We mould and assemble small household appliances, and our retail customers ask for a robot vacuum cleaner for hard floors and short carpet.
We need a complete design for our own lines, at 50,000 robots a year.

1. It cleans under furniture with 90 mm of free height: no more than 85 mm high, 370 mm wide and 3 kg.
2. Suction rating 2,000 Pa at the fan, rated power 28 W, and at least 60 minutes on a charge.
3. It holds at least 500 ml of dust, taken as 0.15 kg.
4. It drives at 0.2 m/s or more and crosses door sills of 12 mm.
5. It notices furniture that it touches in front or at the side, stops at stairs, and stays inside the magnetic boundary tape that we sell.
6. It takes our stock battery pack: 14.4 V, 2,500 mAh, 37 x 37 x 70 mm, 195 g.
7. It charges on our present dock, which sends infrared beams to steer by. The dock's two sprung contacts stand 62 mm apart, 43 mm in from the stop that the robot's nose meets, and work 8 to 12 mm above the floor. They give 19 V, 0.6 A. The same adapter's 5.5 x 2.1 mm plug must also fit the robot.
8. The top is what sells it in the shop. It must stay glossy after years of wiping.
9. Emptying, washing the filters and clearing wound-up hair need no tools.
10. It must pass IEC 60335-2-2.
11. Factory cost without dock: 55 euros.
12. Our largest moulding press closes with 350 tonnes. Assembly is by hand, with no mechanical adjusting on the line.

---

## What the numbers ask for

With 0.15 kg of dust the robot may weigh about 2.85 kg, or 28 N. Three cases size it:

- **Sill.** A 65 mm tyre that climbs 12 mm has a lever of √(32.5² − 20.5²) = 25 mm. Half the weight on it asks 14 N x 25 mm = 0.35 N m.
- **Energy.** The pack holds 14.4 V x 2.5 Ah = 36 Wh. At 28 W that is 77 minutes. The fan takes 16 W, which leaves 12 W for the roller motor and everything else. That is too little: the drives' rated loads are 8.3 W at the shafts, and the electronics take 1.3 W. Small brushed motors with gears return 50 to 60%, so the robot draws 31 to 34 W and runs 64 to 69 minutes.
- **Touch.** 2.85 kg at 0.25 m/s carries 0.09 J into the furniture.

Positions below are from the robot's middle, y forward, z up from the floor.

## How wide and how flat

The upper shell is the largest moulding. With 370 mm over the bumper it would cover about 100,000 mm², and at 35 N/mm² in the cavity it would need about 360 tonnes. I choose 330 mm over the bumper. The shell then covers about 80,000 mm² and needs about 285 tonnes.

| Choice | Taken | Set aside, and why |
|---|---|---|
| Finding the way | gyroscope, infrared, bumper | A laser turret about 20 mm high would leave 65 mm for the body. The wheel housings alone reach 68.5 mm. It also strains the cost. |
| Dust bin | drawer at the rear | A bin lifted out from above needs a door through the top plate. |
| Top plate | 3 mm toughened glass | Glossy ABS is lighter, but wiping scratches it. |
| Wheel travel | arm that swings about its motor | On a vertical slide the 24.4 mm motor would need 22 mm of free height as well. |
| Roller motor | beside the roller, gear and belt | In line, its can would reach x 116, into the wheel at 104.5. |

The glass weighs 566 g, a fifth of the robot. I accept that for item 8. Height is 76 mm.

The axle lies at y 0, the roller just behind it at y −18, and the bin behind that. The pack at y 81, the bumper and most of the motors balance the bin, and a caster at the front carries the rest.

## Four kinds of drive, one gear stage

All use brushed motors, except the bought fan, because of the cost aim. The same 12:54 stage at module 0.5 serves wheels, side brushes and roller, so one cluster gear works in four places and one pinion on four motors.

| Drive | Reduction | Needed | Available |
|---|---|---|---|
| Wheel | 4.5 x 4.5 x 3 = 60.75 | 0.35 N m on a sill | 18 mN m at stall x 60.75 = 1.1 N m before losses; current held to 0.4 N m |
| Side brush | 20.25 | 0.03 N m, 0.5 N at the tips | 11 mN m x 20.25 = 0.22 N m at stall, before losses |
| Roller | 4.5 x 1.5 = 6.75 | 0.045 N m at 1,200 rpm = 5.7 W | 7 W motor |
| Fan | none | 2,000 Pa | bought unit, 16 W |

The wheel overhangs its inner bush by 9.5 mm, and the bushes stand 14.6 mm apart. The inner one carries 14 x 24.1/14.6 = 23 N on 6 x 6 mm, or 0.6 MPa, which sintered bronze bears easily.

Each arm is 52.6 mm long and drops 25 degrees, which is 22 mm. Its spring pulls 25.3 mm x 0.39 N/mm + 2.5 N = 12.4 N on a 30 mm lever, so it presses the tyre down with 12.4 x 30/52.6 = 7 N. The robot's weight overcomes that and keeps the arm on its upper stop on flat floor. A switch reports a wheel that has dropped.

## Getting over a sill

The bumper's foot is 13.8 mm up and passes over a 12 mm sill. Two skids, sloped about 32 degrees, and the caster's domed cup lift the nose. With the caster on the sill, the belly stands 12.6 mm high where the tyre meets the edge, while the side brushes' rubber hubs graze the sill. On a sill narrower than about 90 mm the caster drops off before the tyres arrive. The brush hubs, 3.3 mm up, and the belly, 10 mm up, then rub over the sill while the arm springs press each tyre down with 7 N at most, and 4 N at full drop.

Torque suffices, but grip is doubtful. From a standstill, with both tyres square to the edge, it would take a friction coefficient of about 1.2. The robot needs a running start or its tread lugs hooked on the edge. Rubber seldom grips that well, so the gaps between the tread lugs run straight across the tyre, 6 mm wide and 2.5 mm deep. A sill's edge sinks to their bottom, 22 mm ahead of the axle, and a lug 25 mm ahead then reaches 3 mm over the sill. In gaps 3 mm wide and 1.6 mm deep the edge would jam before the bottom, and with two staggered rows the lugs of one would hold it out of the other's gaps. Whether the lugs catch from a standstill has to be found by trial, on rounded edges too, and the tyres may be louder on hard floors.

## Where the air goes

Rubber blades and bristles in a V gather dirt to the middle. It enters the bin through an 84 x 11 mm port, and a rubber flap falls shut when the fan stops. Air rises through mesh, foam and an H12 filter in the lid. It then runs forward to the fan and out past the left wheel. The five vent slots give about 310 mm² against 172 mm² at the fan's outlet.

Foam seals, squeezed by a third, close the joints at 5 kPa, above the fan's 2 kPa. The two on the bin push it with about 7 N, so a latch holds it in.

The roller housing is fixed. A floating one would follow carpet better, but needs a flexible joint in the air path.

## Touch, stairs, dock and tape

The bumper slides back 3 mm. Its pegs run in fan-shaped slots, so a side hit also moves it rearward. Two leaf springs return it. The switches make after 1 mm of a 3.7 mm stroke, which swallows moulding tolerances and needs no adjusting.

Three sensors look down for stairs, at the nose and outside each wheel, 32 mm ahead of its axle, and their boards also read the tape. None looks behind, so the robot must back only over floor that it has just crossed. Charging pads sit at x ±31, y 120, 9.4 mm up.

## Materials and processes

At this volume steel moulds pay for themselves.

| Pieces | Material | Process, and what it asks |
|---|---|---|
| Chassis, shells, housings, bumper, ducts | ABS | moulded; walls mostly 1.6 to 2.4 mm, draft 0.5 to 1 degree |
| Bin, lid, filter cover | clear ABS | moulded; shows when it is full |
| Gears | acetal against PA6 | moulded; unlike plastics wear each other less |
| Pinions | brass | turned and hobbed |
| Axles | stainless steel 303 | turned, then flats milled |
| Tyres, brush hubs | TPE | moulded over ABS, so no gluing |
| Roller core | ABS | extruded with four T-slots, sawn |
| Blades, scraper | natural rubber | pressed; extruded |
| Seals, flap | foam, felt, rubber | die-cut from sheet |
| Bumper springs, charging pads | stainless 301; nickel-plated brass | stamped and bent |

Motors, fan, belt, bushes, pins, switches, glass and screws are bought.

## Cables

Most looms plug into the edges of the main board. Moulded forks guide them round the wheel housings, and a fence keeps them off the wheel springs. They have slack at the arms and the bumper. The pack feeds an 8 A fuse and a 10 A power switch that cuts every drive.

## Building and servicing it

Onto the chassis go pads, caster, sensors and switches, then wheel arms and their housings, roller housing, side brush drives, exhaust duct, fan, suction duct, main board and bin. The bumper drops on and its strip is screwed from below. The top follows, held by six screws from below, then the pack behind its door, and last the roller, guard and side brushes.

The owner slides out the bin, unclips the roller guard and pulls out the caster roller by hand. The side brushes pull off by hand too. Screws would need a tool, so the split end of each drive shaft snaps through the brush's core. Its two prongs bend by 0.3 mm, about 3% strain where they thin below the square. Dry PA6 bears about 4% once, but only some 2.4% over repeated pulls, and the corner there is sharp. A radius and a deeper slit are needed, and aren't in the model yet. The prongs give way only across the slit, so their bead is 4 mm wide that way and 3.2 mm along the slit, for a hole of 3.4 mm. A round bead would jam there. Whether they hold the brush on carpet has to be tried. The drive wheels come off inward, where their wells leave only 2 mm, so a hand release would mean new wells and arms. May clearing hair there be left to a service shop?

## Check against the brief

| Target | Verdict |
|---|---|
| 85 mm high, 370 mm wide, 3 kg | met: 76 mm, 330 mm, 2.7 kg |
| 2,000 Pa | met by the fan's rating; less at the floor |
| 28 W, 60 minutes | 28 W missed by calculation, at 31 to 34 W: the roller must turn slower, and may need a more efficient motor too; 60 minutes met by calculation, at 64 to 69; power to be tested on carpet |
| 500 ml | met as room under the lid: about 570 ml round and below the filter well |
| 0.2 m/s | met: 73 rpm x π x 65 mm = 0.25 m/s |
| 12 mm sill | not met yet: torque suffices, friction from a standstill does not, and the lugs' hold on the edge is untried; the belly clears only wide sills; grip and narrow sills to be tested; if the trial tyres fail, larger wheels and a higher belly must follow |
| Touch, stairs, tape | to be tested |
| Pack, dock, plug | pack (well 76 x 39 mm), contacts (163.5 − 43 = y 120.5, on 16 mm pads) and plug fit; steering to the dock to be tested; a charge takes over 5 hours at 0.5 A |
| Glossy top | met with glass |
| No tools | met for bin, filters, roller and caster; not yet for the side brushes, whose snap needs a radius and a deeper slit, then a trial on carpet; missed at the drive wheels, which are screwed on |
| IEC 60335-2-2 | to be tested; the ABS next to current-carrying joints first needs a grade that passes the glow wire |
| 55 euros | not costed; brushed motors, shared gears and no laser serve it |
| 350 tonnes | met by estimate, about 285; the press allows 43 N/mm², which a filling calculation must confirm |
| No adjusting | met at the bump switches, which trip after 1.2 of 3 mm; the belt's fixed centres still need their tolerances worked out |

Weak spots are the heavy glass, the fixed roller on thick carpet, and the balance: the load left on the caster with a full bin is still to be measured.

The model that follows has no hand release for the drive wheels. Next come:

1. Trial tyres, run over wide and narrow 12 mm sills: they hold up the release.
2. The side brushes' snap, given its radius and deeper slit and tried on carpet: it holds up the release too.
3. The buyer's answer on the drive wheels: without a yes, they hold it up as well.
4. A slower roller for 28 W, the glow-wire grade of ABS and the belt's tolerances: these hold it up too.

design.py (build123d, millimetres) builds the pieces and their assembly, and ends with product, the parts list, where each made piece names the folder of its shop programs. Its other words: bodies: what moves as one, the first standing still; joins: how the copies of a body hold; joints: a tree, each at 0 in the pose drawn; after: joints that move first; stops: copies that meet at the end of a range; couples: gears, screws, belts and cables; followers: pushed along until they touch; rolls: how it runs on the floor; springs: their two ends; cables: drawn only; order: each copy with the way it comes from, and how far; show: about six seconds of the product at work; comes_out: pulls right out; along: threaded on before the wire is fixed; bends: pressed aside as the other moves; limbs: a latch, tab or flap that bends as part of its piece; yearly: how many are made in a year; spec: the ratings, loads, sizes and flows of such a product; drives: what moves each axis; tools: tool points with their payload. Part 1 of 4:

FILE: design.py
"""+Y is forward, +X the robot's right; of paired copies, 1 is the right one."""

import functools
import math

from build123d import *


SIDES = (1, -1)
WALL, RIB, DRAFT, TAPER = 2, 1.2, 0.5, 1  # mouldings: draft of tall walls, and of hubs and small cases
PLAY = 0.3  # between mouldings that move

# Outside
HEIGHT, BODY_R = 76, 162
GLASS_R, GLASS_T, GLASS_EDGE = 155.5, 3, 0.7
GLUE_R, GLUE_T = (128, 146), 0.5  # bed of elastic adhesive under the glass
RIM_R, RIM_Z, SHOULDER_Z = 157.3, 75.5, 70.5  # the rear rim's inner edge and crest, and where it has rounded into the side
RIM_END_Y = -5.6
BUMPER_R, BUMPER_Y, LIP_R = 165, -1.5, 160.3  # the bumper's arc, its centre and its inner edge
BUMPER_END = ((166, -1.5), (150, 6.9))  # slanted end wall, from outside to inside
BUMPER_END_X = 156.5
BUMPER_TAIL = ((164.8, -0.9), (161.3, -7), (159.1, -5.8), (162.3, 0), (163, 1.4), (164.8, 1.2))
BUMPER_SEAM, BUMPER_SEAM_W = ((162, 15.8), (167, 13.6)), 0.8  # a short seam across its right shoulder
BUTTON_D, BUTTON_X, BUTTON_Y = 14, 15, 120
COLLAR_D, COLLAR_H = 15.6, 2  # the shell's collars guide the buttons, and clock the glass by its holes
GLASS_LUGS, GLASS_PLAY = (-10, -65, -115, -170), 0.4  # low lugs in the rear groove centre the glass
BRUSH_X, BRUSH_Y, BRUSH_R, BRUSH_POSE = 99, 88.5, 62.5, 40
TUFT_ROOT_D, TUFT_W, TUFT_L = 2.6, (3.4, 6.6), 50

# Levels
FLOOR_Z, LEDGE_Z, SEAM_Z = 10, 16, 30  # belly, raised margin, seam of chassis and upper shell
DECK_Z = HEIGHT - GLASS_T - WALL  # underside of the upper shell
SKIRT_Z = 66.5  # lower edge of the upper shell at the front and over the bin
RAMP_R, DISH_R, LEDGE_R = (134, 141), (18, 26), 157.7  # underside: rim ramp, brush dishes, front margin
FRONT_WALL_R, FRONT_WALL_Z, REAR_WALL_Y = 155, 41, -10.5
TAIL_Z, SILL_X, SILL_Y = 68.5, 159.4, 5  # top of the bumper's tails, and the chassis' sill under them
LABEL = (-36, 36, 19, 39)  # recess for the rating label in the belly

# Screws for plastics: thread, head, head height, pilot, clearance hole, boss
BIG = dict(d=2.9, head=5.5, high=2.4, pilot=2.3, clear=3.2, boss=6, deep=8.5)
SMALL = dict(d=2.2, head=4.2, high=1.8, pilot=1.75, clear=2.4, boss=5, deep=5.6)
TINY = dict(d=1.7, head=3.2, high=1.4, pilot=1.35, clear=2, boss=4, deep=4.4)
PIN_D, PIN_RUN, KNURL_L = 2, 2.2, 2  # steel pins, the bores that turn on them, and the knurl at one end
KNURL_RISE = 0.045  # a knurl stands 0.1 proud; it is drawn as it has bedded in
PIN_BOSS, PIN_FLOOR = 4.6, 0.8  # the gear pins are shut in by blind bosses
TOWERS, TOWER_Z, TOWER_D = ((47, 112), (70, 48), (97, -105)), 46.5, 10.4  # upper shell's screws, each side

# Gears: 20 degrees, pinions shifted out and wheels in
FINE, PINION_N, WHEEL_N, SHIFT, BACKLASH = 0.5, 12, 54, 0.3, 0.06
COARSE, FINAL_PINION_N, FINAL_N = 0.7, 14, 42
STAGE = FINE * (PINION_N + WHEEL_N) / 2
FINAL_STAGE = COARSE * (FINAL_PINION_N + FINAL_N) / 2
GEAR_W, PINION_W = 3, 4
PINION_BORE, ROLLER_PINION_BORE = 2, 2.28  # reamed, for a knurled 2 mm shaft and for a plain one of 2.3
CASE_H, GEAR_Z = 14.6, 2.6  # depth of the wheel and roller gear cases; first gear above their outer face
SHAFT_D, SQUARE = 5.8, 4.3  # moulded output shafts in 6 mm bushes, and their square ends
# Motors 370, 500 and 385: can, shaft and its reach, boss and its height, screws from the axis and their thread, tags
WHEEL_MOTOR = dict(d=24.4, length=30.8, shaft=2, reach=7, boss=6.4, high=1.7, screw=8.5, thread=3, tags=3.5)
BRUSH_MOTOR = dict(d=32, length=19.5, shaft=2, reach=7, boss=6.4, high=1.7, screw=8.5, thread=2.5, tags=3.5)
ROLLER_MOTOR = dict(d=27.7, length=37.8, shaft=2.3, reach=12, boss=10, high=2, screw=8, thread=2.5, tags=5)

# Wheel arms
TYRE_R, TYRE_W, RIM_SEAT_R, TREAD_N = 32.5, 16, 28.5, 16  # the tyre is moulded over its rim
TREAD_GAP = 6, 2.5  # width and depth between the lugs, so that a sill's edge reaches the bottom
ARM_X, ARM_L, ARM_DROP = 122, 2 * STAGE + FINAL_STAGE, 25  # gear case's inner face, pivot to axle, swing
WHEEL_Z = -17.5  # the wheel's inner face from the gear case, for a track of 225
ARM_HULL = ((0, 18.3), (FINAL_STAGE + STAGE, 16.8), (ARM_L, 15))
ARM_SCREWS = ((-19, 0), (46, 14.6), (46, -14.6))
SLEEVE_D, JOURNAL_D, TRUNNION_D = 29, 27.4, 8  # the arm's pivots
TYRE_KEYS, TYRE_KEY = 8, (3, 1, 7)  # on the rim: count; width, height and length
LEVER_H, LEVER_W = 30, 9  # spring lever on the gear cover
FINGER_BACK, FINGER_L = 2, 6  # the lever's finger for the lift switch: its rear face ahead of the pivot, and its reach inward
AXLE_D, AXLE_END_D, AXLE_FLAT = 5.96, 3.96, 2.3  # f7 in the bushes; the gear's flat and the wheel's square from the axis
AXLE_Z = (-13, -3.8, 4.5, 12.4, 16.3)  # wheel end, ends of the square and the flat, shoulder, journal's end
AXLE_GEAR_Z, AXLE_GEAR_W, END_FLOAT = 10.3, 3.7, 0.2  # with both floats used up, it stays 0.7 clear of the second gear's wheel
AXLE_THREAD_L, AXLE_DRILL_L = 7, 9.5  # M3
AXLE_KNURL = (6.5, 11.5)  # its ends; it holds the gear along the axle and is drawn plain
WELL = (100.5, 143.5, -36.5, 70.6)  # wheel well, outside
SADDLES = ((JOURNAL_D + PLAY, WELL[0]), (TRUNNION_D + PLAY, WELL[1] - WALL))  # diameter and wall of the pivots' seats
WELL_ROOF_Z, HOOD_R, HOOD_X = 55, 36, 123.8
WELL_SCREWS = ((112, -41.5), (148.5, -22), (124, 75.6))
# The wheel spring is drawn from post to lever. Its hooks reach on, round the post and into the lever's hole, to 79.3; its free length is inside the hooks.
WHEEL_SPRING = dict(wire=0.8, outer=6.5, coils=50, free=54, fitted=72, initial_tension=2.5)  # 7 N at the tyre
LEVER_X, HOOK_Z = ARM_X + CASE_H + WALL / 2, TYRE_R + LEVER_H + 1
FENCE_X, FENCE_Y, FENCE_Z = 132.2, (-33, 24), 66  # keeps the looms off the spring
# Forks that the looms are pressed into: x, y, the loom's heading, gap and top
HOUSING_FORKS = ((106, 37, -40, 4, 67), (116, 62, -68, 1.6, 66), (135.5, 65.5, -45, 2.4, 64), (126, -33, -90, 4, 65))
CHASSIS_FORKS = ((27, 133.5, -15, 2.4, 42), (0, 108, 0, 1, 46))

# Side brushes
BRUSH_CASE_TURN = 20  # the gear case points inward and this far forward
BRUSH_HULL = ((0, 16.5), (STAGE, 16.5), (2 * STAGE, 14))
BRUSH_SCREWS = ((-20.5, 0), (8, 20.5), (8, -20.5))
BRUSH_CASE_Z, BRUSH_EAR_Z, BRUSH_LID_Z, BRUSH_BUSH_Z, BRUSH_GEAR_Z = 18, 27.5, 29, 15.6, 21.8
HUB_R, HUB_Z, HUB_SEAT_Z, HUB_ARM_R = 10, (3.3, 12.9), 7, 20
BRUSH_CORE_D, BRUSH_LOBE_R, BRUSH_LOBE_Z = 9.6, 7.4, (7, 9.4)  # the hub's hard core, and the lobes that key the rubber to it
# The drive shaft's split end snaps through the core: diameters of stem and hole, and the bead's width across the slit; levels of the tip, the edge that it catches and the slit's root; the slit's width
BRUSH_SNAP_D, BRUSH_SNAP_Z, BRUSH_SLIT = (3.2, 3.4, 4), (3.8, 5.3, 11), 1
TUFT_APEX_Z, TUFT_SLOPE, BRUSH_ARMS = 11.2, 14, 3  # as the hub's mould sets the straight tufts
TUFT_BEND = 5  # the floor bends their tips up by this much, and they are drawn so
FELT_BORE, FELT_T = 5.6, 1  # the felt seal only wipes the shaft

# Roller
ROLLER_Y, ROLLER_Z, ROLLER_L, ROLLER_FLANGE_D = -18, 20, 150, 30
ROLLER_R, BLADE_R = ROLLER_Z + 1, ROLLER_Z + 0.6  # bristles and blades are drawn free: the floor bends them by 1 and 0.6
CORE_R, CORE_BORE, SLOT_NECK, SLOT_BED = 10, 9.2, (2.4, 1.5), (4.6, 1.8)  # square bore; width and depth of the T-slots
VEE, BLADE_T = 22, 1.4  # the middle of each row trails its ends by this angle, so that dirt is gathered to the port
TUNNEL_R, TUNNEL_X = 21.5, (-80.3, 76)  # inside
CAP_W, CAP_X, CAP_BOX_X = 14, (-85, -75.5), -90.5  # bearing cap and the end of its pocket
TUNNEL_SCREWS = ((28, 10.5), (-70, 10.5), (86.5, -47), (-86.5, -47))
BULKHEAD_Y, BULKHEAD_X, BULKHEAD_Z = ROLLER_Y - TUNNEL_R - WALL, 56, 68
TUNNEL_TOP_Z = ROLLER_Z + TUNNEL_R + WALL
PORT_W, PORT_H, PORT_Z = 84, 11, (32.5, 58)  # the bin's inlet and outlet
DRIVE_X, DRIVE_TILT = 78.3, 42
BELT_PITCH, BELT_N, BELT_W, BELT_Z = 2, 55, 6, 6.2  # GT2 belt, 110 long
BELT_BACK, BELT_LAND, BELT_TOOTH = 0.376, 0.254, ((0.216, 0.706), (0.481, 0.471), (0.68, 0))  # GT2
ROLLER_PULLEY_N, IDLER_PULLEY_N, BELT_C = 30, 20, 30  # 0.17 more than the belt asks, which takes up the play of both pulleys
DRIVE_HULL = ((0, 13.5), (BELT_C, 16.8), (BELT_C + STAGE, 14))
DRIVE_SCREWS, DRIVE_EARS = ((-14.2, 0), (51, 13.4), (51, -13.4)), ((26, 19.9), (26, -19.9))
GUARD, GUARD_PEG, GUARD_PEG_D = (-100.5, 100.5, -50, 15), (0, 9.5), 5.2  # the peg locates it
CLIPS, CLIP_W, CLIP_T, CLIP_Z, BARB = ((55, 10.5, 1), (94, -39.5, -1)), 7, 1.1, 20, 0.8  # x, catch's face, way of the barb
LIP_Y, LIP_FOOT, LIP_SLOPE, LIP_W, LIP_T = -38.5, 6, 50, 11, 1  # the scraper's knee, its foot and its free lip
KEEL, KEEL_RAMP = 1, 4  # stiffens the guard behind the scraper, and rides over what it meets

# Air
FAN_X, FAN_Y, FAN_D, FAN_Z, FAN_INLET_D = -35, 32, 53, (30, 45), 24
FAN_EARS, FAN_OUTLET = ((-4, 32), (-50, 59.5)), (-70, 6, 24)  # outlet: face, sides
SEAL_T, SEAL_GAP, SEAL_W = 3, 2, 3.5  # foam as cut, as squeezed, and its width
SEAL_FOAM = "semi-closed-cell EPDM foam, 5 kPa when squeezed by a third"  # the two port seals press on the bin with 7 N
DUCT_WALL, DUCT_Z, DUCT_X, DUCT_NOSE_R = 1.6, (47, 65), (-55, 47), 20
DUCT_SCREWS = ((-61, -18), (39, -12), (-22, 63))
EXHAUST_Z, EXHAUST_X, EXHAUST_Y = (29, 56), (-99.8, -83, -72), (-72, -46, 3.6, 26.4)
EXHAUST_SCREWS = ((-80, 31), (-118, -76.6))
VENT_Y, VENT_W, VENT_Z, VENT_PITCH, VENT_H, VENT_N = -59, 21, 34.5, 4.6, 3, 5

# Dust bin
BAY_X, BAY_WALL_Z, RAIL_X, RAIL_Y = 80, 68, 74, (-108, -48)
BIN_TRAVEL = 280  # until it is clear of the body with its lid folded over
BIN_STOP_X, BIN_STOP = 52, 1.6  # ribs on the bulkhead that the bin is pushed home against
BIN_X, BIN_Y, BIN_Z = 79.6, BULKHEAD_Y - BIN_STOP - 0.1, (FLOOR_Z + WALL, 55)
LID_Z, LID_WALL = (56, 64), 1.6
NOTCH_X, NOTCH_Y = 20, -138  # recess for the latch
HINGE_Y, HINGE_Z, KNUCKLE_R, KNUCKLE_X = -39.7, 55.5, 3, (66.9, 72.9, 73.2, 79.2)  # the bin's knuckles stand in line with its side walls
FILTER_L, FILTER_W, FILTER_Y, FILTER_Z, FILTER_H = 100, 48, -88, 45, (2, 3, 9)  # mesh frame, foam, H12
TAPE_T, TAPE_GAP, TAPE_W = 1.5, 1, 4  # foam round the H12 filter, the filter cover and the bin's rim: as sold, as squeezed; the tape's width
CATCH_Y, CATCH_X, CATCH_Z, CATCH_SWING = -122, (77.8, 78.1, 79.2), 37, 4.5  # the lid's catches; recessed wall, loop and lug
LUG_W, LOOP_W, LOOP_BAR, RECESS_W = 6, 17, 4.5, 26
DISH_W, DISH_DEEP, DISH_Z = 18, 4, 35  # room for a fingertip under each loop
GRIP_Z = 31  # top of the wall under the latch, which a finger hooks behind to pull the bin
FLAP_T, FLAP_LAP, FLAP_ROOT, FLAP_SWING = 0.5, 2, 10, 70  # one-way flap inside the inlet: its lap over the rim, and its bonded margin
FILTER_TAB, COVER_GRIP = (11, 14, 4), (-64.5, 17, 32, 4.5)  # length, width and rise; x, width, length and depth
MAGNET_AT, MAGNET_D, MAGNET_T = (-60, 47.5), 12, 1  # in the bin's front wall
LATCH_Y, LATCH_Z, LATCH_EAR_X, LATCH_FACE_Y, LATCH_SWING = -143.7, 62.5, (12, 14), -160.7, 12
LATCH_SEAT_Y, LATCH_STOP_Z, LATCH_DROP = -140.4, 46, 27
LATCH_SPRING = dict(wire=0.5, outer=5, coils=10, free=25, fitted=18.3)

# Bumper
BUMPER_WALL, BUMPER_Z, BUMPER_TRAVEL = 2.4, LEDGE_Z - 0.2, 3
PEGS, PEG_D, PEG_Z = ((56, 138), (150, 13)), 5.6, LEDGE_Z + WALL + 0.2
PEG_FANS = (75, 45)  # each peg's slot fans out by this angle to either side; the rear ones centre the bumper, and turn a side hit rearward
PADDLE_R, PADDLE_TURN, PADDLE_W, PADDLE_Z = 147.3, 22, 11, 22  # the faces that press the bump switches
SHELF_BOSS, SHELF_Z, SHELF_R, SHELF_END = (109.5, 104.3), 49, (146, 159.4), 58.5  # the infrared board
# Angle from ahead, and how much further each is turned: wall eyes (the last follows a wall on the right) and receivers for dock and remote control
EYES, EYE_R = ((-32, 0), (-13, 0), (0, 0), (13, 0), (32, 0), (55, 20)), 151.6
RECEIVERS, RECEIVER_R = ((-49.5, -25), (-4.2, 0), (4.2, 0), (49.5, 25)), 155.8
WINDOW_X, WINDOW_Z, WINDOW_T = 145, (46.5, 60), 1.3
APERTURES = ((1, 6), (8, 20), (27, 35.7), (37.7, 47), (77, 85.5), (87.3, 95), (120, 130))  # each side
SIDE_APERTURES, APERTURE_Z = ((131.6, 135.2), (136.8, 141.5)), (50, 57.5)
STRIP_R, STRIP_BEVEL = 151, (6, 1.4)  # its bevel rides up a step of 15
STRIP_RELIEF_Y = (42, 60)  # here it is cut back to the wheel wells' outer walls, so that a pressed bumper clears a dropped arm
LEAF_T, LEAF_BEND_R, LEAF_W, LEAF_FOOT_W = 0.2, 1.5, 7, 8
LEAF_AT, LEAF_Z, LEAF_REACH, LEAF_NECK = (22, 143), 40, 6.5, 0.5  # screw, its seat, the blade's face ahead of it
LEAF_PROP = (4, 6)  # the rib behind the blade, from the screw
LEAF_RUNS, LEAF_BENDS, LEAF_FREE = (11, 20.8, 3), (10, -45), 8  # the blade is bent so much further than it sits: 0.8 N at rest

# Caster, battery, pads
CASTER_Y, CASTER_R, CASTER_TRAIL, CASTER_ROOF_Z, STEM_D, STEM_Z = 122, 17, 5.5, 24, 7, 35
CASTER_ROLLER_R, CASTER_ROLLER_W, CASTER_RIM_Z = 9, 14, 21
CASTER_PIN_L, CASTER_THROAT, CASTER_RIB = 22, 1.9, 5  # roller and pin snap in from below, and pull out for cleaning
CASTER_SEAT_D, CASTER_LIP_L = 2.04, 1.6  # the pin's seat, and the length of the lips on each side of the roller
SKID_X, SKID_Y, SKID_Z = 13, (135.5, 138, 151), 8  # ramps that lift the caster onto a step
BATTERY_WELL, BATTERY_ROOF_Z = (-38, 38, 61.5, 100.5), 51  # inside
BATTERY_Y, BATTERY_Z, CELL_D, PACK_L = 81, 13, 18.5, 70  # 18650 cells in their sleeve
DOOR_SCREW_X, DOOR_EAR_W, DOOR_EAR_Z = 45, 12, 14.5
PLUG_WELL, PLUG_ROOF_Z, PLUG_AT = (4, 46, 43, 67), 40, (25, 53)  # the pack's plug behind the same door, with a finger's room on each side
PLUG_SIZE, PLUG_Z = (7, 10.5), (-15, -8, 8)  # its section; foot of the plug, mouth and top of the socket from the roof
PAD_AT, PAD_W, PAD_T, PAD_Z, PAD_EAR_Y, PAD_BEND_R = (31, 120), 16, 0.4, (9.4, 19), -13.2, 0.5

# Switches, sensors and boards
SWITCH_SIZE, SWITCH_FOOT, SWITCH_PITCH, SWITCH_TAGS = (12.8, 6.5, 5.8), 1.5, 6.5, 5.08  # detector switch 13 x 6 with sliding contacts
SWITCH_HINGE, SWITCH_REACH, SWITCH_FREE, SWITCH_END = (-5.4, 5.3), 10.8, 22, 2  # its lever
# The lever's tip stands 9.5 from the mounting holes, switches at 8.5 +- 0.3 and ends at 5.8. The wheel's drop presses it to 6.4, the bumper to 6.7.
SWITCH_TIP, SWITCH_PEG_D = 6.4, 1.9
BUMP_SWITCH = (47.3, 127.9, 24, PADDLE_TURN)  # x, y, z and turn; it trips after 1.2 of the bumper's 3 mm
FINGER_Y = ARM_L + (FINGER_BACK + 0.07) / math.cos(math.radians(ARM_DROP)) - (WELL_ROOF_Z + 4.5 - TYRE_R) * math.tan(math.radians(ARM_DROP))
LIFT_SWITCH = (127.4, FINGER_Y - SWITCH_TIP, WELL_ROOF_Z, 0)  # it trips 4 mm before the end of the wheel's drop
REED, REED_Z, REED_H, REED_SCREWS = (-79.5, -56.5, -36, -22), 48, 6, ((-75, -25.5), (-61, -25.5))  # the bin's sensor
SOUND_AT, SOUND_D, SOUND_PITCH = (57, 61), 2, 4  # holes in the belly for the sounder
ROCKER_AT, ROCKER_Z, ROCKER_CUT = (99.5, -68), 15, (19.2, 13)  # rocker switch 21 x 15
ROCKER_RIM, ROCKER_DEPTH, ROCKER_TILT, ROCKER_TABS, ROCKER_TAB = (21, 15, 2), 12.5, 10, ((0, 0), (7, 0)), (4.8, 7.5)
CLIFFS = ((148.2, 32, -90), (-148.2, 32, -90), (0, 147.7, 0))  # x, y, turn
CLIFF_Z, CLIFF_SCREW, CLIFF_BOARD, LENS_SIZE, LENS_WALL = 22, 8.5, (-10, 12, -4.5, 4.5), (10, 6.4), 1.2
BOARD_T, THIN_BOARD_T = 1.6, 1
MAIN_Z, MAIN_SCREWS = 58, ((72, 72), (30, 94))
MAIN_OUTLINE = ((95, 67.5), (95, 100), (89, 106), (40, 106), (40, 130), (36, 134))  # right half
KEY_Z, KEY_BOARD, KEY_SCREW_X, KEY_H, KEY_TRAVEL = 63.2, (-32, 32, 111, 127), 27.5, 4.3, 0.25
JACK_Y, JACK_Z, JACK_AXIS, JACK_HOLE_D = -50, 33, 6.5, 10.5  # barrel socket 5.5 x 2.1
JACK_BOARD = ((118, -42), (149, -42), (149, -56), (144, -66), (118, -66))
JACK_SCREWS = ((122, -46), (139, -61.5))
ENCODER_BOARD, ENCODER_GAP, MOTOR_TAG = (-12, 12, -11, 17), 1.5, 9
# The main board's sockets: place of the mouth and the way that it faces
SOCKETS = {
    "right wheel": (57, 67.5, -90), "left wheel": (-57, 67.5, -90), "charger": (79.3, 67.5, -90), "switch": (89.2, 67.5, -90),
    "roller": (40, 67.5, -90), "battery": (10, 67.5, -90), "fan": (-6, 67.5, -90), "bin": (-82, 67.5, -90),
    "right lift": (95, 84.5, 0), "left lift": (-95, 84.5, 180), "right cliff": (95, 93.5, 0), "left cliff": (-95, 93.5, 180),
    "right brush": (81, 106, 90), "left brush": (-81, 106, 90), "right bump": (71.5, 106, 90), "left bump": (-71.5, 106, 90),
    "front cliff": (60.5, 106, 90), "dock": (40, 124, 0), "bumper": (-22, 134, 90),
}
KEYS_SOCKET = (-24, 104)  # upright
SOCKET_PEG = (3, 5.45)  # of the two Micro-Fit sockets: its hole, and how far behind the mouth
CLIFF_SOCKET, ENCODER_SOCKET, INFRARED_SOCKET, JACK_SOCKET = (-5.6, 0), (0, 12.6), (16.6, 147.5), (124.5, -58)  # on the small boards


# Sketches and features that the pieces share
def sin(angle):
    return math.sin(math.radians(angle))


def cos(angle):
    return math.cos(math.radians(angle))


def tan(angle):
    return math.tan(math.radians(angle))


def polar(r, angle):
    return r * cos(angle), r * sin(angle)


def paired(*points):
    """Each point on the right and on the left."""
    return [(side * p[0], *p[1:]) for p in points for side in SIDES]


def disc(d, *places):
    with BuildSketch() as sketch:
        with Locations(*(places or [(0, 0)])):
            Circle(d / 2)
    return sketch.sketch


def rect(x0, x1, y0, y1, r=0, grow=0):
    width, depth = abs(x1 - x0) + 2 * grow, abs(y1 - y0) + 2 * grow
    with BuildSketch() as sketch:
        with Locations(((x0 + x1) / 2, (y0 + y1) / 2)):
            RectangleRounded(width, depth, r) if r else Rectangle(width, depth)
    return sketch.sketch


def tile(width, depth, at=(0, 0), r=0):
    return rect(at[0] - width / 2, at[0] + width / 2, at[1] - depth / 2, at[1] + depth / 2, r)


def outline(*points):
    """A closed outline of straight lines; a pair of points in place of one is an arc through the first to the second."""
    here, edges = points[0], []
    for point in (*points[1:], points[0]):
        if isinstance(point[0], tuple):
            edges.append(Edge.make_three_point_arc(here, *point))
            here = point[1]
        elif math.dist(here, point) > 1e-6:
            edges.append(Edge.make_line(here, point))
            here = point
    with BuildSketch() as sketch:
        add(Face(Wire(edges)))
    return sketch.sketch


def bar(a, b, width):
    """A strip from a to b."""
    nx, ny = polar(width / 2, math.degrees(math.atan2(b[1] - a[1], b[0] - a[0])) + 90)
    return outline((a[0] - nx, a[1] - ny), (b[0] - nx, b[1] - ny), (b[0] + nx, b[1] + ny), (a[0] + nx, a[1] + ny))


def ear(screw, root, width=8):
    """A tab from root to a round end about its screw."""
    return bar(root, screw, width) + disc(width, screw)


def hull(circles, grow=0):
    """The outline round circles (x, radius) that stand in a row on the X axis."""
    circles = [(x, r + grow) for x, r in circles]
    lean = [math.degrees(math.acos((r0 - r1) / (x1 - x0))) for (x0, r0), (x1, r1) in zip(circles, circles[1:])]
    on = lambda k, angle: (circles[k][0] + circles[k][1] * cos(angle), circles[k][1] * sin(angle))
    last, points = len(circles) - 1, [on(0, lean[0]), (on(0, 180), on(0, -lean[0]))]
    for k in range(1, last):
        points += [on(k, -lean[k - 1]), (on(k, -(lean[k - 1] + lean[k]) / 2), on(k, -lean[k]))]
    points += [on(last, -lean[-1]), (on(last, 0), on(last, lean[-1]))]
    for k in range(last - 1, 0, -1):
        points += [on(k, lean[k]), (on(k, (lean[k - 1] + lean[k]) / 2), on(k, lean[k - 1]))]
    return outline(*points)


def gear(module, teeth, shift):
    """Involute teeth; a pinion has a tooth on the X axis, a wheel a gap."""
    pitch_r, involute = module * teeth / 2, lambda a: math.tan(a) - a
    base, tip, root = pitch_r * cos(20), pitch_r + module * (1 + shift), pitch_r - module * (1.25 - shift)
    thick = (math.pi / 2 + 2 * shift * tan(20) - BACKLASH / module) / teeth + involute(math.radians(20))
    half = lambda r: math.degrees(thick - involute(math.acos(min(1, base / r))))
    foot, points = max(base, root), []
    for k in range(teeth):
        flank = lambda r, way: polar(r, (k + (shift < 0) / 2) * 360 / teeth + way * half(r))
        middle = 0.6 * foot + 0.4 * tip
        points += [flank(root, -1), flank(foot, -1), (flank(middle, -1), flank(tip, -1)), flank(tip, 1), (flank(middle, 1), flank(foot, 1)), flank(root, 1)]
    return outline(*points)


def pulley(teeth):
    """GT2 grooves, the first on the X axis."""
    r, step, points = teeth * BELT_PITCH / (2 * math.pi) - BELT_LAND, 360 / teeth, []
    half = math.degrees(0.74 / r)
    for k in range(teeth):
        points += [(polar(r - 0.82, k * step), polar(r, k * step + half)), (polar(r, (k + 0.5) * step), polar(r, (k + 1) * step - half))]
    return outline(polar(r, -half), *points)


def prism(sketch, z0, z1, draft=DRAFT, plane=Plane.XY):
    """The sketch at z0 drawn to z1, narrowing by the draft (widening, if that is negative)."""
    solids = []
    for face in sketch.faces():
        solid = Solid.extrude(face.moved(Pos(0, 0, z0)), (0, 0, z1 - z0))
        if draft:
            flanks = [f for f in solid.faces() if abs(f.normal_at().Z) < 0.5]
            solid = solid.draft(flanks, Plane((0, 0, z0), z_dir=(0, 0, z1 - z0)), draft)
        solids.append(solid.moved(plane.location))
    return solids[0] if len(solids) == 1 else Compound(solids)


def pad(sketch, z0, z1, draft=DRAFT, plane=Plane.XY):
    add(prism(sketch, z0, z1, draft, plane).solids())


def pocket(sketch, z0, z1, draft=DRAFT, plane=Plane.XY):
    add(prism(sketch, z0, z1, draft, plane).solids(), mode=Mode.SUBTRACT)


def trim(sketch, z0, z1, draft=DRAFT, plane=Plane.XY):
    add(prism(sketch, z0, z1, draft, plane), mode=Mode.INTERSECT)


def holes(d, places, z0, z1, plane=Plane.XY):
    pocket(disc(d, *places), z0, z1, 0, plane)


def bosses(screw, places, seat, root):
    """Screw bosses from their seat to their root, with pilot holes."""
    pad(disc(screw["boss"], *places), seat, root, -DRAFT)
    holes(screw["pilot"], places, seat, seat + math.copysign(screw["deep"], root - seat))


def bush_seat(d, floor, mouth):
    """It grips near its floor, and widens from there as a lead-in."""
    land = floor + math.copysign(2.4, mouth - floor)
    holes(d - 0.04, [(0, 0)], floor, land)
    pocket(disc(d - 0.04), land, mouth, -TAPER)


def cored_holes(d, places, mouth, land, floor):
    """Straight as far as land; a tapered core goes on from there."""
    core = turned((0, mouth), (d / 2, mouth), (d / 2, land), (d / 2 - abs(floor - land) * tan(TAPER), floor), (0, floor))
    add([Pos(*at) * core for at in places], mode=Mode.SUBTRACT)


def wire_forks(forks, foot):
    for x, y, heading, gap, top in forks:
        place = Pos(x, y) * Rot(0, 0, heading)
        pad(place * tile(RIB, gap + 4), top, foot, -DRAFT)
        pocket(place * tile(2 * RIB, gap), top, max(top - 3 * gap, foot + 1))


def turned(*profile):
    """An outline of (radius, z) turned about Z."""
    return Solid.revolve(outline(*profile).face().moved(Plane.XZ.location), 360, Axis.Z)


def leaning(r, z0, z):
    """The radius at z of a drafted wall that has r at z0 and narrows upward."""
    return r - (z - z0) * tan(DRAFT)


ALONG_X, ALONG_Y = Plane.YZ, Plane.XZ  # sketches in (y, z) drawn along +X, and in (x, z) drawn along -Y
FAR = 200


# Places
def arm_place(side):
    """The wheel arm's frame: Z outward along the axle, X toward the pivot."""
    return Plane((side * ARM_X, 0, TYRE_R), x_dir=(0, 1, 0), z_dir=(side, 0, 0)).location


def brush_place(side):
    return Pos(side * BRUSH_X, BRUSH_Y) * Rot(0, 0, 90 + side * (90 - BRUSH_CASE_TURN))


def switch_place(at, side):
    """A switch that lies flat, its lever's tip to that side; the lever faces forward, or is turned outward."""
    x, y, z, turn = at
    return Plane((side * x, y, z + SWITCH_SIZE[2] * (side < 0)), x_dir=(side * cos(turn), -sin(turn), 0), z_dir=(0, 0, side)).location


def switch_holes(at):
    """A peg goes into the hole under the lever's tip, a screw through the other."""
    x, y, z, turn = at
    return [(x + way * SWITCH_PITCH / 2 * cos(turn), y - way * SWITCH_PITCH / 2 * sin(turn)) for way in SIDES]


def bumper_place(r, angle, turn=0):
    """On the bumper's arc, at that angle to the right of ahead; Y points outward, and is then turned further."""
    return Pos(0, BUMPER_Y) * Rot(0, 0, -angle) * Pos(0, r) * Rot(0, 0, -turn)


def spot(place, x=0, y=0, z=0):
    return tuple((place * Pos(x, y, z)).position)


DRIVE_PLACE = Plane((DRIVE_X, ROLLER_Y, ROLLER_Z), x_dir=(0, cos(DRIVE_TILT), sin(DRIVE_TILT)), z_dir=(1, 0, 0)).location
CLIFF_PLACES = [Pos(x, y) * Rot(0, 0, turn) for x, y, turn in CLIFFS]
BRUSH_BOSSES = [spot(brush_place(side), *screw)[:2] for side in SIDES for screw in BRUSH_SCREWS]
DOOR_SCREWS = paired((DOOR_SCREW_X, BATTERY_Y))
PAD_SCREWS = paired((PAD_AT[0], PAD_AT[1] + PAD_EAR_Y))
CLIFF_SCREWS = [spot(place, CLIFF_SCREW)[:2] for place in CLIFF_PLACES]


# Chassis
def underside(lift=0):
    """The room under the floor, raised by lift: belly, rim ramp and the dishes of the side brushes."""
    low, high, shift = FLOOR_Z + lift, LEDGE_Z + lift, lift * 0.35
    dish = turned((0, 0), (DISH_R[1] + shift, 0), (DISH_R[1] + shift, low), (DISH_R[0] + shift, high), (0, high))
    with BuildPart() as room:
        add(turned((0, -40), (2 * FAR, -40), (2 * FAR, high), (RAMP_R[1] - shift, high), (RAMP_R[0] - shift, low), (0, low)))
        with Locations(*paired((BRUSH_X, BRUSH_Y))):
            add(dish)
    return room.part


def rear_bowl(inset=0, top=SEAM_Z):
    """The rear of the chassis with its chamfered foot, or the room inside it."""
    r = BODY_R - inset
    return turned((0, LEDGE_Z + inset), (r - 3 + inset * 0.6, LEDGE_Z + inset), (r - 0.1, LEDGE_Z + 3 + inset * 0.4), (r, top), (0, top))


def tunnel_plan(grow=0):
    """The roller's room with the pocket for its bearing cap."""
    return rect(*TUNNEL_X, ROLLER_Y - TUNNEL_R, ROLLER_Y + TUNNEL_R, grow=grow) + cap_box_plan(grow)


def cap_box_plan(grow=0):
    return rect(CAP_BOX_X, CAP_X[1], ROLLER_Y - CAP_W / 2 - 0.2, ROLLER_Y + CAP_W / 2 + 0.2, grow=grow)


def door_ears(grow=0):
    return rect(-DOOR_SCREW_X - 6, DOOR_SCREW_X + 6, BATTERY_Y - DOOR_EAR_W / 2, BATTERY_Y + DOOR_EAR_W / 2, 2 + grow, grow)


def rocker_recess(grow=0):
    return tile(ROCKER_RIM[0] + 6 + 2 * grow, ROCKER_RIM[1] + 6 + 2 * grow, ROCKER_AT, 2 + grow)


def peg_slot(fan):
    """All that a peg of the bumper sweeps: from its place of rest at the origin, rearward and to both sides."""
    r = PEG_D / 2
    ends = [Vector(polar(BUMPER_TRAVEL, -90 + side * fan)) for side in SIDES]
    on = lambda at, angle: tuple(at + Vector(polar(r, angle)))[:2]
    return outline(on(Vector(), fan), (on(Vector(), 90), on(Vector(), 180 - fan)), on(ends[1], 180 - fan), (on(ends[1], 225 - fan), on(ends[1], 270 - fan)),
                   ((0, -BUMPER_TRAVEL - r), on(ends[0], fan - 90)), (on(ends[0], fan - 45), on(ends[0], fan)))


def saddles(side):
    """Cuts the seats of a wheel arm's two pivots."""
    for d, x in SADDLES:
        pocket(disc(d, (ARM_L, TYRE_R)), side * (x - 1), side * (x + WALL + 1), 0, ALONG_X)


def make_chassis():
    floor_top, towers = FLOOR_Z + WALL, paired(*TOWERS)
    with BuildPart() as wings:
        add(rear_bowl())
        add(rear_bowl(WALL), mode=Mode.SUBTRACT)
        pocket(disc(2 * LEDGE_R - 4), LEDGE_Z, SEAM_Z, 0)
        for side in SIDES:
            pad(rect(side * (WELL[1] - 1), side * FAR, REAR_WALL_Y - WALL, 0), FLOOR_Z, SEAM_Z)
            pad(rect(side * (BAY_X - 1), side * (BAY_X + 2.4), -FAR, RAIL_Y[0]), FLOOR_Z, SEAM_Z)
        add(rear_bowl(), mode=Mode.INTERSECT)
        trim(rect(-FAR, FAR, -FAR, REAR_WALL_Y), FLOOR_Z, SEAM_Z + 1)
    with BuildPart() as skids:
        rear, knee, tip = SKID_Y
        pad(outline((rear - 1, LEDGE_Z + 1), (rear - 1, SKID_Z), (knee, SKID_Z), (tip, LEDGE_Z), (tip, LEDGE_Z + 1)), -FAR, FAR, 0, ALONG_X)
        trim(Sketch() + [rect(x - 0.9, x + 0.9, rear, tip + 1) for x in (SKID_X, -SKID_X)], LEDGE_Z + 1, SKID_Z - 1)
        add(underside(WALL / 2), mode=Mode.INTERSECT)
    with BuildPart() as chassis:
        pad(disc(2 * LEDGE_R) + rect(-SILL_X, SILL_X, REAR_WALL_Y - 1, SILL_Y), FLOOR_Z, SEAM_Z, 0)
        add(underside(WALL), mode=Mode.INTERSECT)
        add(wings.part)
        # bay for the dust bin, with a rail along each wall
        for side in SIDES:
            pad(rect(side * (BAY_X - 1), side * (BAY_X + 2.4), -FAR, BULKHEAD_Y - 0.5) & disc(2 * (BODY_R - WALL - 0.4)), FLOOR_Z, BAY_WALL_Z)
            pad(rect(side * (BAY_X - 1), side * (BAY_X + 2.4), RAIL_Y[1], BULKHEAD_Y + 1), FLOOR_Z, ROLLER_Z)
        pocket(rect(-BAY_X, BAY_X, -FAR, BULKHEAD_Y + 2), floor_top, HEIGHT, -DRAFT)
        pocket(rect(-RAIL_X, RAIL_X, -FAR, RAIL_Y[1], 3) + rect(-BAY_X, BAY_X, -FAR, RAIL_Y[0]), 0, floor_top, 0)
        # collar under the roller housing, and the catches of the guard
        pad(tunnel_plan(WALL) + rect(-BAY_X - 2, BAY_X + 2, BULKHEAD_Y, BULKHEAD_Y + WALL), ROLLER_Z, FLOOR_Z, -DRAFT)
        pocket(tunnel_plan(), ROLLER_Z, 0)
        pocket(disc(14.4, (ROLLER_Y, ROLLER_Z)), TUNNEL_X[1] - 1, DRIVE_X + 1, 0, ALONG_X)
        pocket(rect(DRIVE_X, DRIVE_X + 19.5, ROLLER_Y - 14.5, ROLLER_Y + 18), 0, floor_top, 0)
        for x, y, way in paired(*CLIPS):
            pad(rect(x - CLIP_W, x + CLIP_W, y + way * 0.1, y + way * (WALL - 0.1)), CLIP_Z, FLOOR_Z, -DRAFT)
            pocket(rect(x - CLIP_W / 2 - PLAY, x + CLIP_W / 2 + PLAY, y, y - way * 2.8), 0, floor_top, 0)
        # wheel wells
        for side in SIDES:
            well = (side * WELL[0], side * WELL[1], *WELL[2:])
            pad(rect(*well, 4) - rect(*well, 2, -WALL), TYRE_R, FLOOR_Z, -DRAFT)
            pocket(rect(side * (WELL[0] + 2.8), side * (WELL[1] - 2.6), WELL[2] + 2.8, 41, 2) + rect(side * (ARM_X - 1), side * (WELL[1] - 2.6), 0, ARM_L + 9.5, 2), 0, LEDGE_Z + WALL, 0)
            saddles(side)
        # front wall, parted for the bumper's bosses
        ring = disc(2 * FRONT_WALL_R) - disc(2 * (FRONT_WALL_R - WALL - 0.2))
        pad(ring & rect(7 - PEGS[0][0], PEGS[0][0] - 7, 0, FAR), LEDGE_Z, SEAM_Z)
        for side in SIDES:
            pad(ring & rect(side * (PEGS[0][0] + 10), side * FAR, WELL[3] - 1, FAR), LEDGE_Z, TYRE_R)
            pad(ring & rect(side * (PEGS[0][0] + 10), side * FAR, WELL[3] + 1, FAR), LEDGE_Z, FRONT_WALL_Z)
        # wells for battery, caster and power switch; towers for the upper shell
        pad(rect(*BATTERY_WELL, 4, WALL), FLOOR_Z, BATTERY_ROOF_Z + WALL)
        pad(rect(*PLUG_WELL, 4, WALL), FLOOR_Z, PLUG_ROOF_Z + WALL)
        pad(door_ears(WALL), FLOOR_Z, DOOR_EAR_Z + WALL)
        pad(disc(2 * (CASTER_R + 1 + WALL), (0, CASTER_Y)) + rect(-9, 9, BATTERY_WELL[3] + 1, CASTER_Y), FLOOR_Z, CASTER_ROOF_Z + WALL)
        pad(disc(STEM_D + 2 * WALL, (0, CASTER_Y)), STEM_Z, CASTER_ROOF_Z, -DRAFT)
        pad(rocker_recess(WALL), FLOOR_Z, ROCKER_Z + RIB)
        pad(disc(TOWER_D, *towers), TOWER_Z + 1.5, FLOOR_Z, -DRAFT)
        # floor ribs
        for a, b in (((20, 4.5), (20, 42)), ((40, 4.5), (40, 42)), ((47, 50), (66, 50)), *[((side * 81.5, -88), (side * 134.5, -88)) for side in SIDES]):
            pad(bar(a, b, RIB), floor_top + 5, FLOOR_Z, -DRAFT)
        pad(bar(*JACK_SCREWS, RIB), JACK_Z - 4, FLOOR_Z, -DRAFT)
        for side in SIDES:  # these back the bumper's springs and keep them from turning
            (x, y), (near, far) = LEAF_AT, LEAF_PROP
            pad(rect(side * x, side * (x + far), y - 0.8, y + 0.8) + rect(side * (x + near), side * (x + far), y, y + LEAF_REACH - LEAF_T - 0.08), LEAF_Z - WALL, FLOOR_Z, -DRAFT)
        wire_forks(CHASSIS_FORKS, FLOOR_Z)
        # bosses
        for screw, places, seat in (
            (BIG, TUNNEL_SCREWS, ROLLER_Z), (BIG, paired(*WELL_SCREWS), TYRE_R), (BIG, BRUSH_BOSSES, BRUSH_EAR_Z),
            (BIG, FAN_EARS, FAN_Z[0] - 1), (BIG, EXHAUST_SCREWS, EXHAUST_Z[0]), (dict(SMALL, deep=4.9), CLIFF_SCREWS, CLIFF_Z),
            (dict(SMALL, deep=6.8), PAD_SCREWS, PAD_Z[1]), (dict(SMALL, deep=6.8), paired(LEAF_AT), LEAF_Z), (SMALL, JACK_SCREWS, JACK_Z),
            (SMALL, paired(MAIN_SCREWS[0]), MAIN_Z), (TINY, paired(switch_holes(BUMP_SWITCH)[1]), BUMP_SWITCH[2]),
        ):
            bosses(screw, places, seat, FLOOR_Z)
        bosses(SMALL, paired(MAIN_SCREWS[1]), MAIN_Z, BATTERY_ROOF_Z)
        bosses(BIG, DUCT_SCREWS[2:], DUCT_Z[1], BATTERY_ROOF_Z)
        pad(disc(BIG["boss"], *DOOR_SCREWS), DOOR_EAR_Z + BIG["deep"] + 1.5, DOOR_EAR_Z, -DRAFT)
        pegs = paired(switch_holes(BUMP_SWITCH)[0])
        pad(disc(TINY["boss"], *pegs), BUMP_SWITCH[2], FLOOR_Z, -DRAFT)
        pad(disc(SWITCH_PEG_D, *pegs), BUMP_SWITCH[2], BUMP_SWITCH[2] + 3, 0)
        # hollows from below
        add(underside(), mode=Mode.SUBTRACT)
        pocket(rect(*BATTERY_WELL, 2), FLOOR_Z, BATTERY_ROOF_Z)
        pocket(rect(*LABEL, 2), FLOOR_Z, FLOOR_Z + 0.3, 0)
        pocket(door_ears(), FLOOR_Z, DOOR_EAR_Z)
        holes(BIG["pilot"], DOOR_SCREWS, DOOR_EAR_Z, DOOR_EAR_Z + BIG["deep"])
        pocket(rect(*PLUG_WELL, 2), FLOOR_Z, PLUG_ROOF_Z)
        pocket(tile(PLUG_SIZE[0] + 0.2, PLUG_SIZE[1] + 0.2, PLUG_AT), PLUG_ROOF_Z, PLUG_ROOF_Z + WALL, 0)
        pocket(disc(2 * (CASTER_R + 1), (0, CASTER_Y)), FLOOR_Z, CASTER_ROOF_Z)
        pocket(disc(STEM_D + PLAY, (0, CASTER_Y)), CASTER_ROOF_Z, STEM_Z)
        pocket(rocker_recess(), FLOOR_Z, ROCKER_Z)
        pocket(tile(*ROCKER_CUT, ROCKER_AT), ROCKER_Z, ROCKER_Z + WALL, 0)
        pocket(disc(6.4, *towers), TOWER_Z - WALL, FLOOR_Z, -DRAFT)
        holes(BIG["clear"], towers, TOWER_Z - WALL, TOWER_Z)
        pocket(disc(BIG["boss"] + PLAY, *towers), TOWER_Z, TOWER_Z + 2, -15)  # takes the upper shell's boss
        add(skids.part.solids())
        pad(disc(GUARD_PEG_D, GUARD_PEG), FLOOR_Z, FLOOR_Z - WALL, 2 * TAPER)
        # openings in the floor
        holes(SOUND_D, [SOUND_AT, *[tuple(Vector(SOUND_AT) + polar(SOUND_PITCH, 60 * k))[:2] for k in range(6)]], FLOOR_Z, floor_top)
        holes(14, paired((BRUSH_X, BRUSH_Y)), LEDGE_Z, LEDGE_Z + WALL)
        for x, y in paired(PAD_AT):
            pocket(tile(PAD_W + 0.4, PAD_W + 0.4, (x, y)), 0, floor_top + 1, 0)
        for place in CLIFF_PLACES:
            pocket(place * tile(LENS_SIZE[0] + 0.2, LENS_SIZE[1] + 0.2, r=1.6), LEDGE_Z, LEDGE_Z + WALL, 0)
        for peg, fan in zip(PEGS, PEG_FANS):
            for at in paired(peg):
                pocket(Pos(*at) * peg_slot(fan), LEDGE_Z - 1, LEDGE_Z + WALL, 0)
    return chassis.part


def make_battery_door():
    x0, x1, y0, y1 = BATTERY_WELL
    with BuildPart() as door:
        pad(rect(*BATTERY_WELL, 2, -PLAY) + rect(*PLUG_WELL, 2, -PLAY), FLOOR_Z, FLOOR_Z + WALL, 0)
        for side in SIDES:
            width = BATTERY_Y - DOOR_EAR_W / 2 + PLAY, BATTERY_Y + DOOR_EAR_W / 2 - PLAY
            pad(rect(side * (x1 - PLAY - WALL), side * (x1 - PLAY), *width), FLOOR_Z, DOOR_EAR_Z - WALL, 0)
            pad(rect(side * (x1 - PLAY - WALL), side * (DOOR_SCREW_X + 4.5), *width), DOOR_EAR_Z - WALL, DOOR_EAR_Z, 0)
        for x in (-24, 0, 24):  # ribs under the pack
            pad(rect(x - RIB / 2, x + RIB / 2, y0 + 2, y1 - 2), FLOOR_Z + WALL, BATTERY_Z, 0)
        holes(BIG["clear"], DOOR_SCREWS, FLOOR_Z, DOOR_EAR_Z)
    return door.part


# Upper shell
def skirt_notches():
    """Where the rear skirt is left out: over the bin, and ahead of the rear wall for the bumper's tails."""
    return [prism(rect(-BAY_X - PLAY - 0.3, BAY_X + PLAY + 0.3, -FAR, -100), SEAM_Z, SKIRT_Z), prism(rect(-FAR, FAR, REAR_WALL_Y, FAR), SEAM_Z, TAIL_Z + 0.5)]


def vents():
    return Sketch() + [tile(VENT_W, VENT_H, (VENT_Y, VENT_Z + k * VENT_PITCH), 1) for k in range(VENT_N)]


def rib_ends():
    """Where the bumper's front ribs meet its lip."""
    return [(x * LIP_R / math.hypot(x, y - BUMPER_Y), BUMPER_Y + (y - BUMPER_Y) * LIP_R / math.hypot(x, y - BUMPER_Y)) for x, y in paired(PEGS[0], SHELF_BOSS)]


def make_upper_shell():
    top, outer, inner = DECK_Z + WALL, leaning(BODY_R, SEAM_Z, SHOULDER_Z), leaning(BODY_R - WALL, SEAM_Z, DECK_Z)
    with BuildPart() as rear:
        add(turned((GLASS_R - 1, DECK_Z), (RIM_R + 1, DECK_Z), (RIM_R + 1.2, top), (inner - 0.2, top), (inner, DECK_Z), (BODY_R - WALL, SEAM_Z), (BODY_R, SEAM_Z), (outer, SHOULDER_Z),
                   ((outer - 0.8, RIM_Z - 2), (RIM_R + 1.2, RIM_Z)), (RIM_R + 0.1, RIM_Z), (RIM_R, top), (GLASS_R - 1, top)))
        trim(rect(-FAR, FAR, -FAR, RIM_END_Y + 0.4), SEAM_Z, HEIGHT)
        add(skirt_notches(), mode=Mode.SUBTRACT)
    with BuildPart() as ledge:  # closes the gap behind the bumper's lip
        pad((disc(2 * RIM_R) - disc(2 * GLASS_R - 2)) & rect(-GLASS_R - 0.5, GLASS_R + 0.5, 9, FAR), SKIRT_Z, SKIRT_Z + WALL, 0)
        for x, y in rib_ends():
            pocket(tile(9, 30, (x, y)) - disc(2 * GLASS_R), SKIRT_Z, DECK_Z, 0)
    with BuildPart() as shell:
        add(turned((0, DECK_Z), (GLASS_R - WALL - 0.1, DECK_Z), (GLASS_R - WALL, SKIRT_Z), (GLASS_R, SKIRT_Z), (GLASS_R, SKIRT_Z + WALL), (GLASS_R - 0.1, top), (0, top)))
        pocket(rect(-FAR, FAR, -FAR, RIM_END_Y), SKIRT_Z, DECK_Z)
        add([rear.part, ledge.part])
        for x in (-40, 0, 40):
            pad(bar((x, -140), (x, -46), RIB), DECK_Z, SKIRT_Z + 0.2)  # these stiffen the deck and keep the filter cover down
        for y, x in ((-125, 75), (-95, 120), (-65, 135), (8, 96), (38, 96)):
            pad(bar((-x, y), (x, y), RIB), DECK_Z, DECK_Z - 2.5, 0)
        bosses(BIG, paired(*TOWERS), TOWER_Z, DECK_Z)
        pocket(disc(3.2, *paired(*TOWERS)), top, TOWER_Z + BIG["deep"] + 1.5)  # cored from under the glass
        bosses(SMALL, paired((KEY_SCREW_X, BUTTON_Y)), KEY_Z + BOARD_T, DECK_Z)
        pocket(disc(2 * GLUE_R[1]) - disc(2 * GLUE_R[0]), top, top - GLUE_T, 0)
        pad(disc(COLLAR_D, *paired((BUTTON_X, BUTTON_Y))), top, top + COLLAR_H, TAPER)
        holes(BUTTON_D + PLAY, paired((BUTTON_X, BUTTON_Y)), DECK_Z, top + COLLAR_H)
        for angle in GLASS_LUGS:
            pad(bar(polar(GLASS_R + GLASS_PLAY, angle), polar(RIM_R + 1, angle), 4), top, top + RIB, 10)
        pocket(vents(), -FAR, -130, 0, ALONG_X)
        holes(JACK_HOLE_D, [(JACK_Y, JACK_Z + BOARD_T + JACK_AXIS)], 140, FAR, ALONG_X)
    return shell.part


def make_top_glass():
    with BuildPart() as glass:
        Cylinder(GLASS_R, GLASS_T, align=(Align.CENTER, Align.CENTER, Align.MIN))
        with Locations(*paired((BUTTON_X, BUTTON_Y, GLASS_T))):
            Hole(COLLAR_D / 2 + PLAY)
        rims = glass.edges().filter_by(GeomType.CIRCLE).group_by(Axis.Z)[-1].sort_by(SortBy.RADIUS)
        chamfer(rims[-1], GLASS_EDGE)
        chamfer(rims[:-1], 0.3)
    return glass.part

def make_button():
    """It rests on its switch, with play up to the deck at z = 0."""
    r, top, foot = BUTTON_D / 2, HEIGHT - DECK_Z, KEY_Z + BOARD_T + KEY_H - DECK_Z
    with BuildPart() as button:
        add(turned((0, foot), (1.4, foot), (1.5, top - 1.5), (r - 1.4, top - 1.5), (r - 1.3, -RIB - PLAY), (r + 1.5, -RIB - PLAY), (r + 1.5, -PLAY), (r, -PLAY),
                   (r - 0.05, top - 0.4), ((r - 0.17, top - 0.12), (r - 0.45, top)), (0, top)))
    return button.part


# Bumper
def bumper_dish(inset=0):
    """The bumper as a full round, or the room inside it."""
    r, top = BUMPER_R - inset, RIM_Z - inset * 0.9
    wall, crest = leaning(r, BUMPER_Z, SHOULDER_Z), LIP_R + 1.1 - inset * 0.3
    bulge = (wall * 0.75 + crest * 0.25, SHOULDER_Z * 0.38 + top * 0.62)
    return Pos(0, BUMPER_Y) * turned((0, BUMPER_Z), (r, BUMPER_Z), (wall, SHOULDER_Z), (bulge, (crest, top)), (0, top))


def bumper_plan(forward=0):
    """All that lies ahead of the bumper's slanted ends."""
    (x0, y0), (x1, y1) = BUMPER_END
    return Pos(0, forward) * outline((x0, y0), (x0, FAR), (-x0, FAR), (-x0, y0), (-x1, y1), (x1, y1))


def bumper_well():
    """The room inside the lip, down to the shelf of the infrared board."""
    return prism(disc(2 * LIP_R, (0, BUMPER_Y)) & rect(-FAR, FAR, 8.5, FAR), RIM_Z, SHELF_Z)


def window_band(grow=0):
    z0, z1 = WINDOW_Z[0] - grow, WINDOW_Z[1] + grow
    r0, r1 = (leaning(BUMPER_R, BUMPER_Z, WINDOW_Z[0]) - (z - WINDOW_Z[0]) * tan(TAPER) for z in (z0, z1))
    with BuildPart() as band:
        add(Pos(0, BUMPER_Y) * turned((r0 - WINDOW_T, z0), (r0 + 10 * grow, z0), (r1 + 10 * grow, z1), (r1 - WINDOW_T, z1)))
        blunt = 0 if grow else BUMPER_Y + math.sqrt(r1**2 - WINDOW_X**2) - 0.8  # the window's ends have no feather edge
        trim(rect(-WINDOW_X - grow, WINDOW_X + grow, blunt, FAR), z0, z1, 0 if grow else DRAFT)
    return band.part


def apertures():
    spans = [*[(side * x0, side * x1) for x0, x1 in APERTURES for side in SIDES], *SIDE_APERTURES]
    return Sketch() + [rect(*across, *APERTURE_Z, 1) for across in spans]


def bumper_gap(ahead=10):
    """Between the bumper's two end walls."""
    return prism(rect(-BUMPER_END_X - 0.5, BUMPER_END_X + 0.5, -20, ahead), BUMPER_Z, HEIGHT)


def deck_room():
    """The tops of the end walls stand back from the deck by the bumper's travel."""
    return prism(rect(-GLASS_R - BUMPER_TRAVEL, GLASS_R + BUMPER_TRAVEL, -20, 10), HEIGHT, SKIRT_Z - 0.5)


def sill_room():
    return prism(rect(-SILL_X - 2.8, SILL_X + 2.8, -20, 10), BUMPER_Z, LEDGE_Z + WALL + PLAY, 0)


def make_bumper():
    with BuildPart() as ribs:
        for places, foot in ((paired(*PEGS), PEG_Z), (paired(SHELF_BOSS), FRONT_WALL_Z + 1)):
            for x, y in places:
                out = BUMPER_R / math.hypot(x, y - BUMPER_Y)
                pad(bar((x, y), (x * out, BUMPER_Y + (y - BUMPER_Y) * out), 2.1), RIM_Z, foot)
            pad(disc(SMALL["boss"] + 0.5, *places), SHELF_Z, foot)
        for side in SIDES:
            pad(bumper_place(PADDLE_R, side * PADDLE_TURN) * rect(-PADDLE_W / 2, PADDLE_W / 2, 0, 1.4), PADDLE_Z, SHELF_Z, -DRAFT)
        add(bumper_dish(BUMPER_WALL - 0.5), mode=Mode.INTERSECT)
    with BuildPart() as seam:
        pad(bar(*BUMPER_SEAM, BUMPER_SEAM_W), HEIGHT, SHOULDER_Z - 1)
        add(bumper_dish(0.4), mode=Mode.SUBTRACT)
    with BuildPart() as room:
        add(bumper_dish(BUMPER_WALL))
        trim(bumper_plan(WALL), BUMPER_Z, HEIGHT)
    with BuildPart() as bumper:
        add(bumper_dish())
        trim(bumper_plan(), BUMPER_Z, HEIGHT)
        add(room.part, mode=Mode.SUBTRACT)
        add(ribs.part)
        add(bumper_well(), mode=Mode.SUBTRACT)
        pocket(disc(2 * LIP_R - 0.1, (0, BUMPER_Y)) & bumper_plan(WALL + 0.6), SHOULDER_Z, HEIGHT, 0)
        add([bumper_gap(), deck_room(), seam.part], mode=Mode.SUBTRACT)
        for side in SIDES:
            pad(outline(*[(side * x, y) for x, y in BUMPER_TAIL]), BUMPER_Z, TAIL_Z)
        add(sill_room(), mode=Mode.SUBTRACT)
        holes(SMALL["pilot"], paired(*PEGS), PEG_Z, PEG_Z + SMALL["deep"])
        holes(SMALL["pilot"], paired(PEGS[0], SHELF_BOSS), SHELF_Z, SHELF_Z - SMALL["deep"])
        add(window_band(0.1), mode=Mode.SUBTRACT)
        pocket(apertures(), -FAR, -60, 0, ALONG_Y)
    return bumper.part


def make_infrared_window():
    with BuildPart() as window:
        add(window_band())
    return window.part


def make_bumper_strip():
    pegs, foot = paired(*PEGS), BUMPER_Z - WALL
    with BuildPart() as strip:
        add(Pos(0, BUMPER_Y) * turned((STRIP_R, foot), (BUMPER_R - STRIP_BEVEL[0], foot), (BUMPER_R, foot + STRIP_BEVEL[1]), (BUMPER_R, BUMPER_Z), (STRIP_R, BUMPER_Z)))
        x, y = BUMPER_TAIL[1]
        trim(outline((-x, y), (x, y), (BUMPER_R + 1, 1), (BUMPER_R + 1, FAR), (-BUMPER_R - 1, FAR), (-BUMPER_R - 1, 1)), foot, BUMPER_Z, 0)
        pad(disc(9, *pegs), foot, BUMPER_Z, 0)
        pad(disc(PEG_D, *pegs), BUMPER_Z, PEG_Z, 0)
        holes(SMALL["clear"], pegs, foot, PEG_Z)
        for x, y, turn in CLIFFS:  # room for the cliff sensors and the skids
            pocket(tile(*((11, 17) if turn else (2 * SKID_X + 9, 11)), (x, y + BUMPER_TRAVEL / 2), 1.5), foot, BUMPER_Z, 0)
        pocket(rect(-WELL[1], WELL[1], *STRIP_RELIEF_Y, 1.5), foot, BUMPER_Z, 0)  # room for the wheel arms
    return strip.part


def bent_strip(start, heading, runs, bends, thickness, radius):
    """The section of a strip: straight runs with a bend between each two; start lies on its right-hand face."""
    right, left, (x, y) = [], [], start
    for run, bend in zip(runs, (*bends, 0)):
        across = polar(thickness, heading + 90)
        if not right:
            right, left = [(x, y)], [[(x + across[0], y + across[1])]]
        x, y = x + run * cos(heading), y + run * sin(heading)
        right.append((x, y))
        left.append([(x + across[0], y + across[1])])
        if bend:
            way = math.copysign(1, bend)
            r_right, r_left = radius + thickness * (way > 0), radius + thickness * (way < 0)
            cx, cy = x + r_right * cos(heading + way * 90), y + r_right * sin(heading + way * 90)
            on = lambda r, part: (cx + r * cos(heading - way * 90 + part * bend), cy + r * sin(heading - way * 90 + part * bend))
            right.append((on(r_right, 0.5), on(r_right, 1)))
            left[-1] = [on(r_left, 1), (on(r_left, 0.5), on(r_left, 0))]
            (x, y), heading = on(r_right, 1), heading + bend
    return outline(*right, *[point for part in reversed(left) for point in part])


def make_right_bumper_spring():
    """The screw's seat is the origin."""
    blade_top = -LEAF_BEND_R - LEAF_NECK
    with BuildPart() as leaf:
        foot = bent_strip((-4, 0), 0, (4 + LEAF_REACH - LEAF_T - LEAF_BEND_R, LEAF_NECK), (-90,), LEAF_T, LEAF_BEND_R)
        pad(foot, -LEAF_FOOT_W / 2, LEAF_FOOT_W / 2, 0, ALONG_X)
        pad(bent_strip((-LEAF_FOOT_W / 2, LEAF_REACH - LEAF_T), 0, LEAF_RUNS, LEAF_BENDS, LEAF_T, LEAF_BEND_R), blade_top, blade_top - LEAF_W, 0)
        holes(SMALL["clear"], [(0, 0)], 0, LEAF_T)
    return leaf.part


def make_left_bumper_spring():
    with BuildPart() as leaf:
        add(make_right_bumper_spring())
        mirror(about=Plane.YZ, mode=Mode.REPLACE)
    return leaf.part


# Caster, charging pads, cliff lenses
def caster_slot(grow=0):
    return tile(CASTER_ROLLER_W + 1 + 2 * grow, 2 * CASTER_ROLLER_R + 1.2 + 2 * grow, (0, -CASTER_TRAIL), 4 + grow)
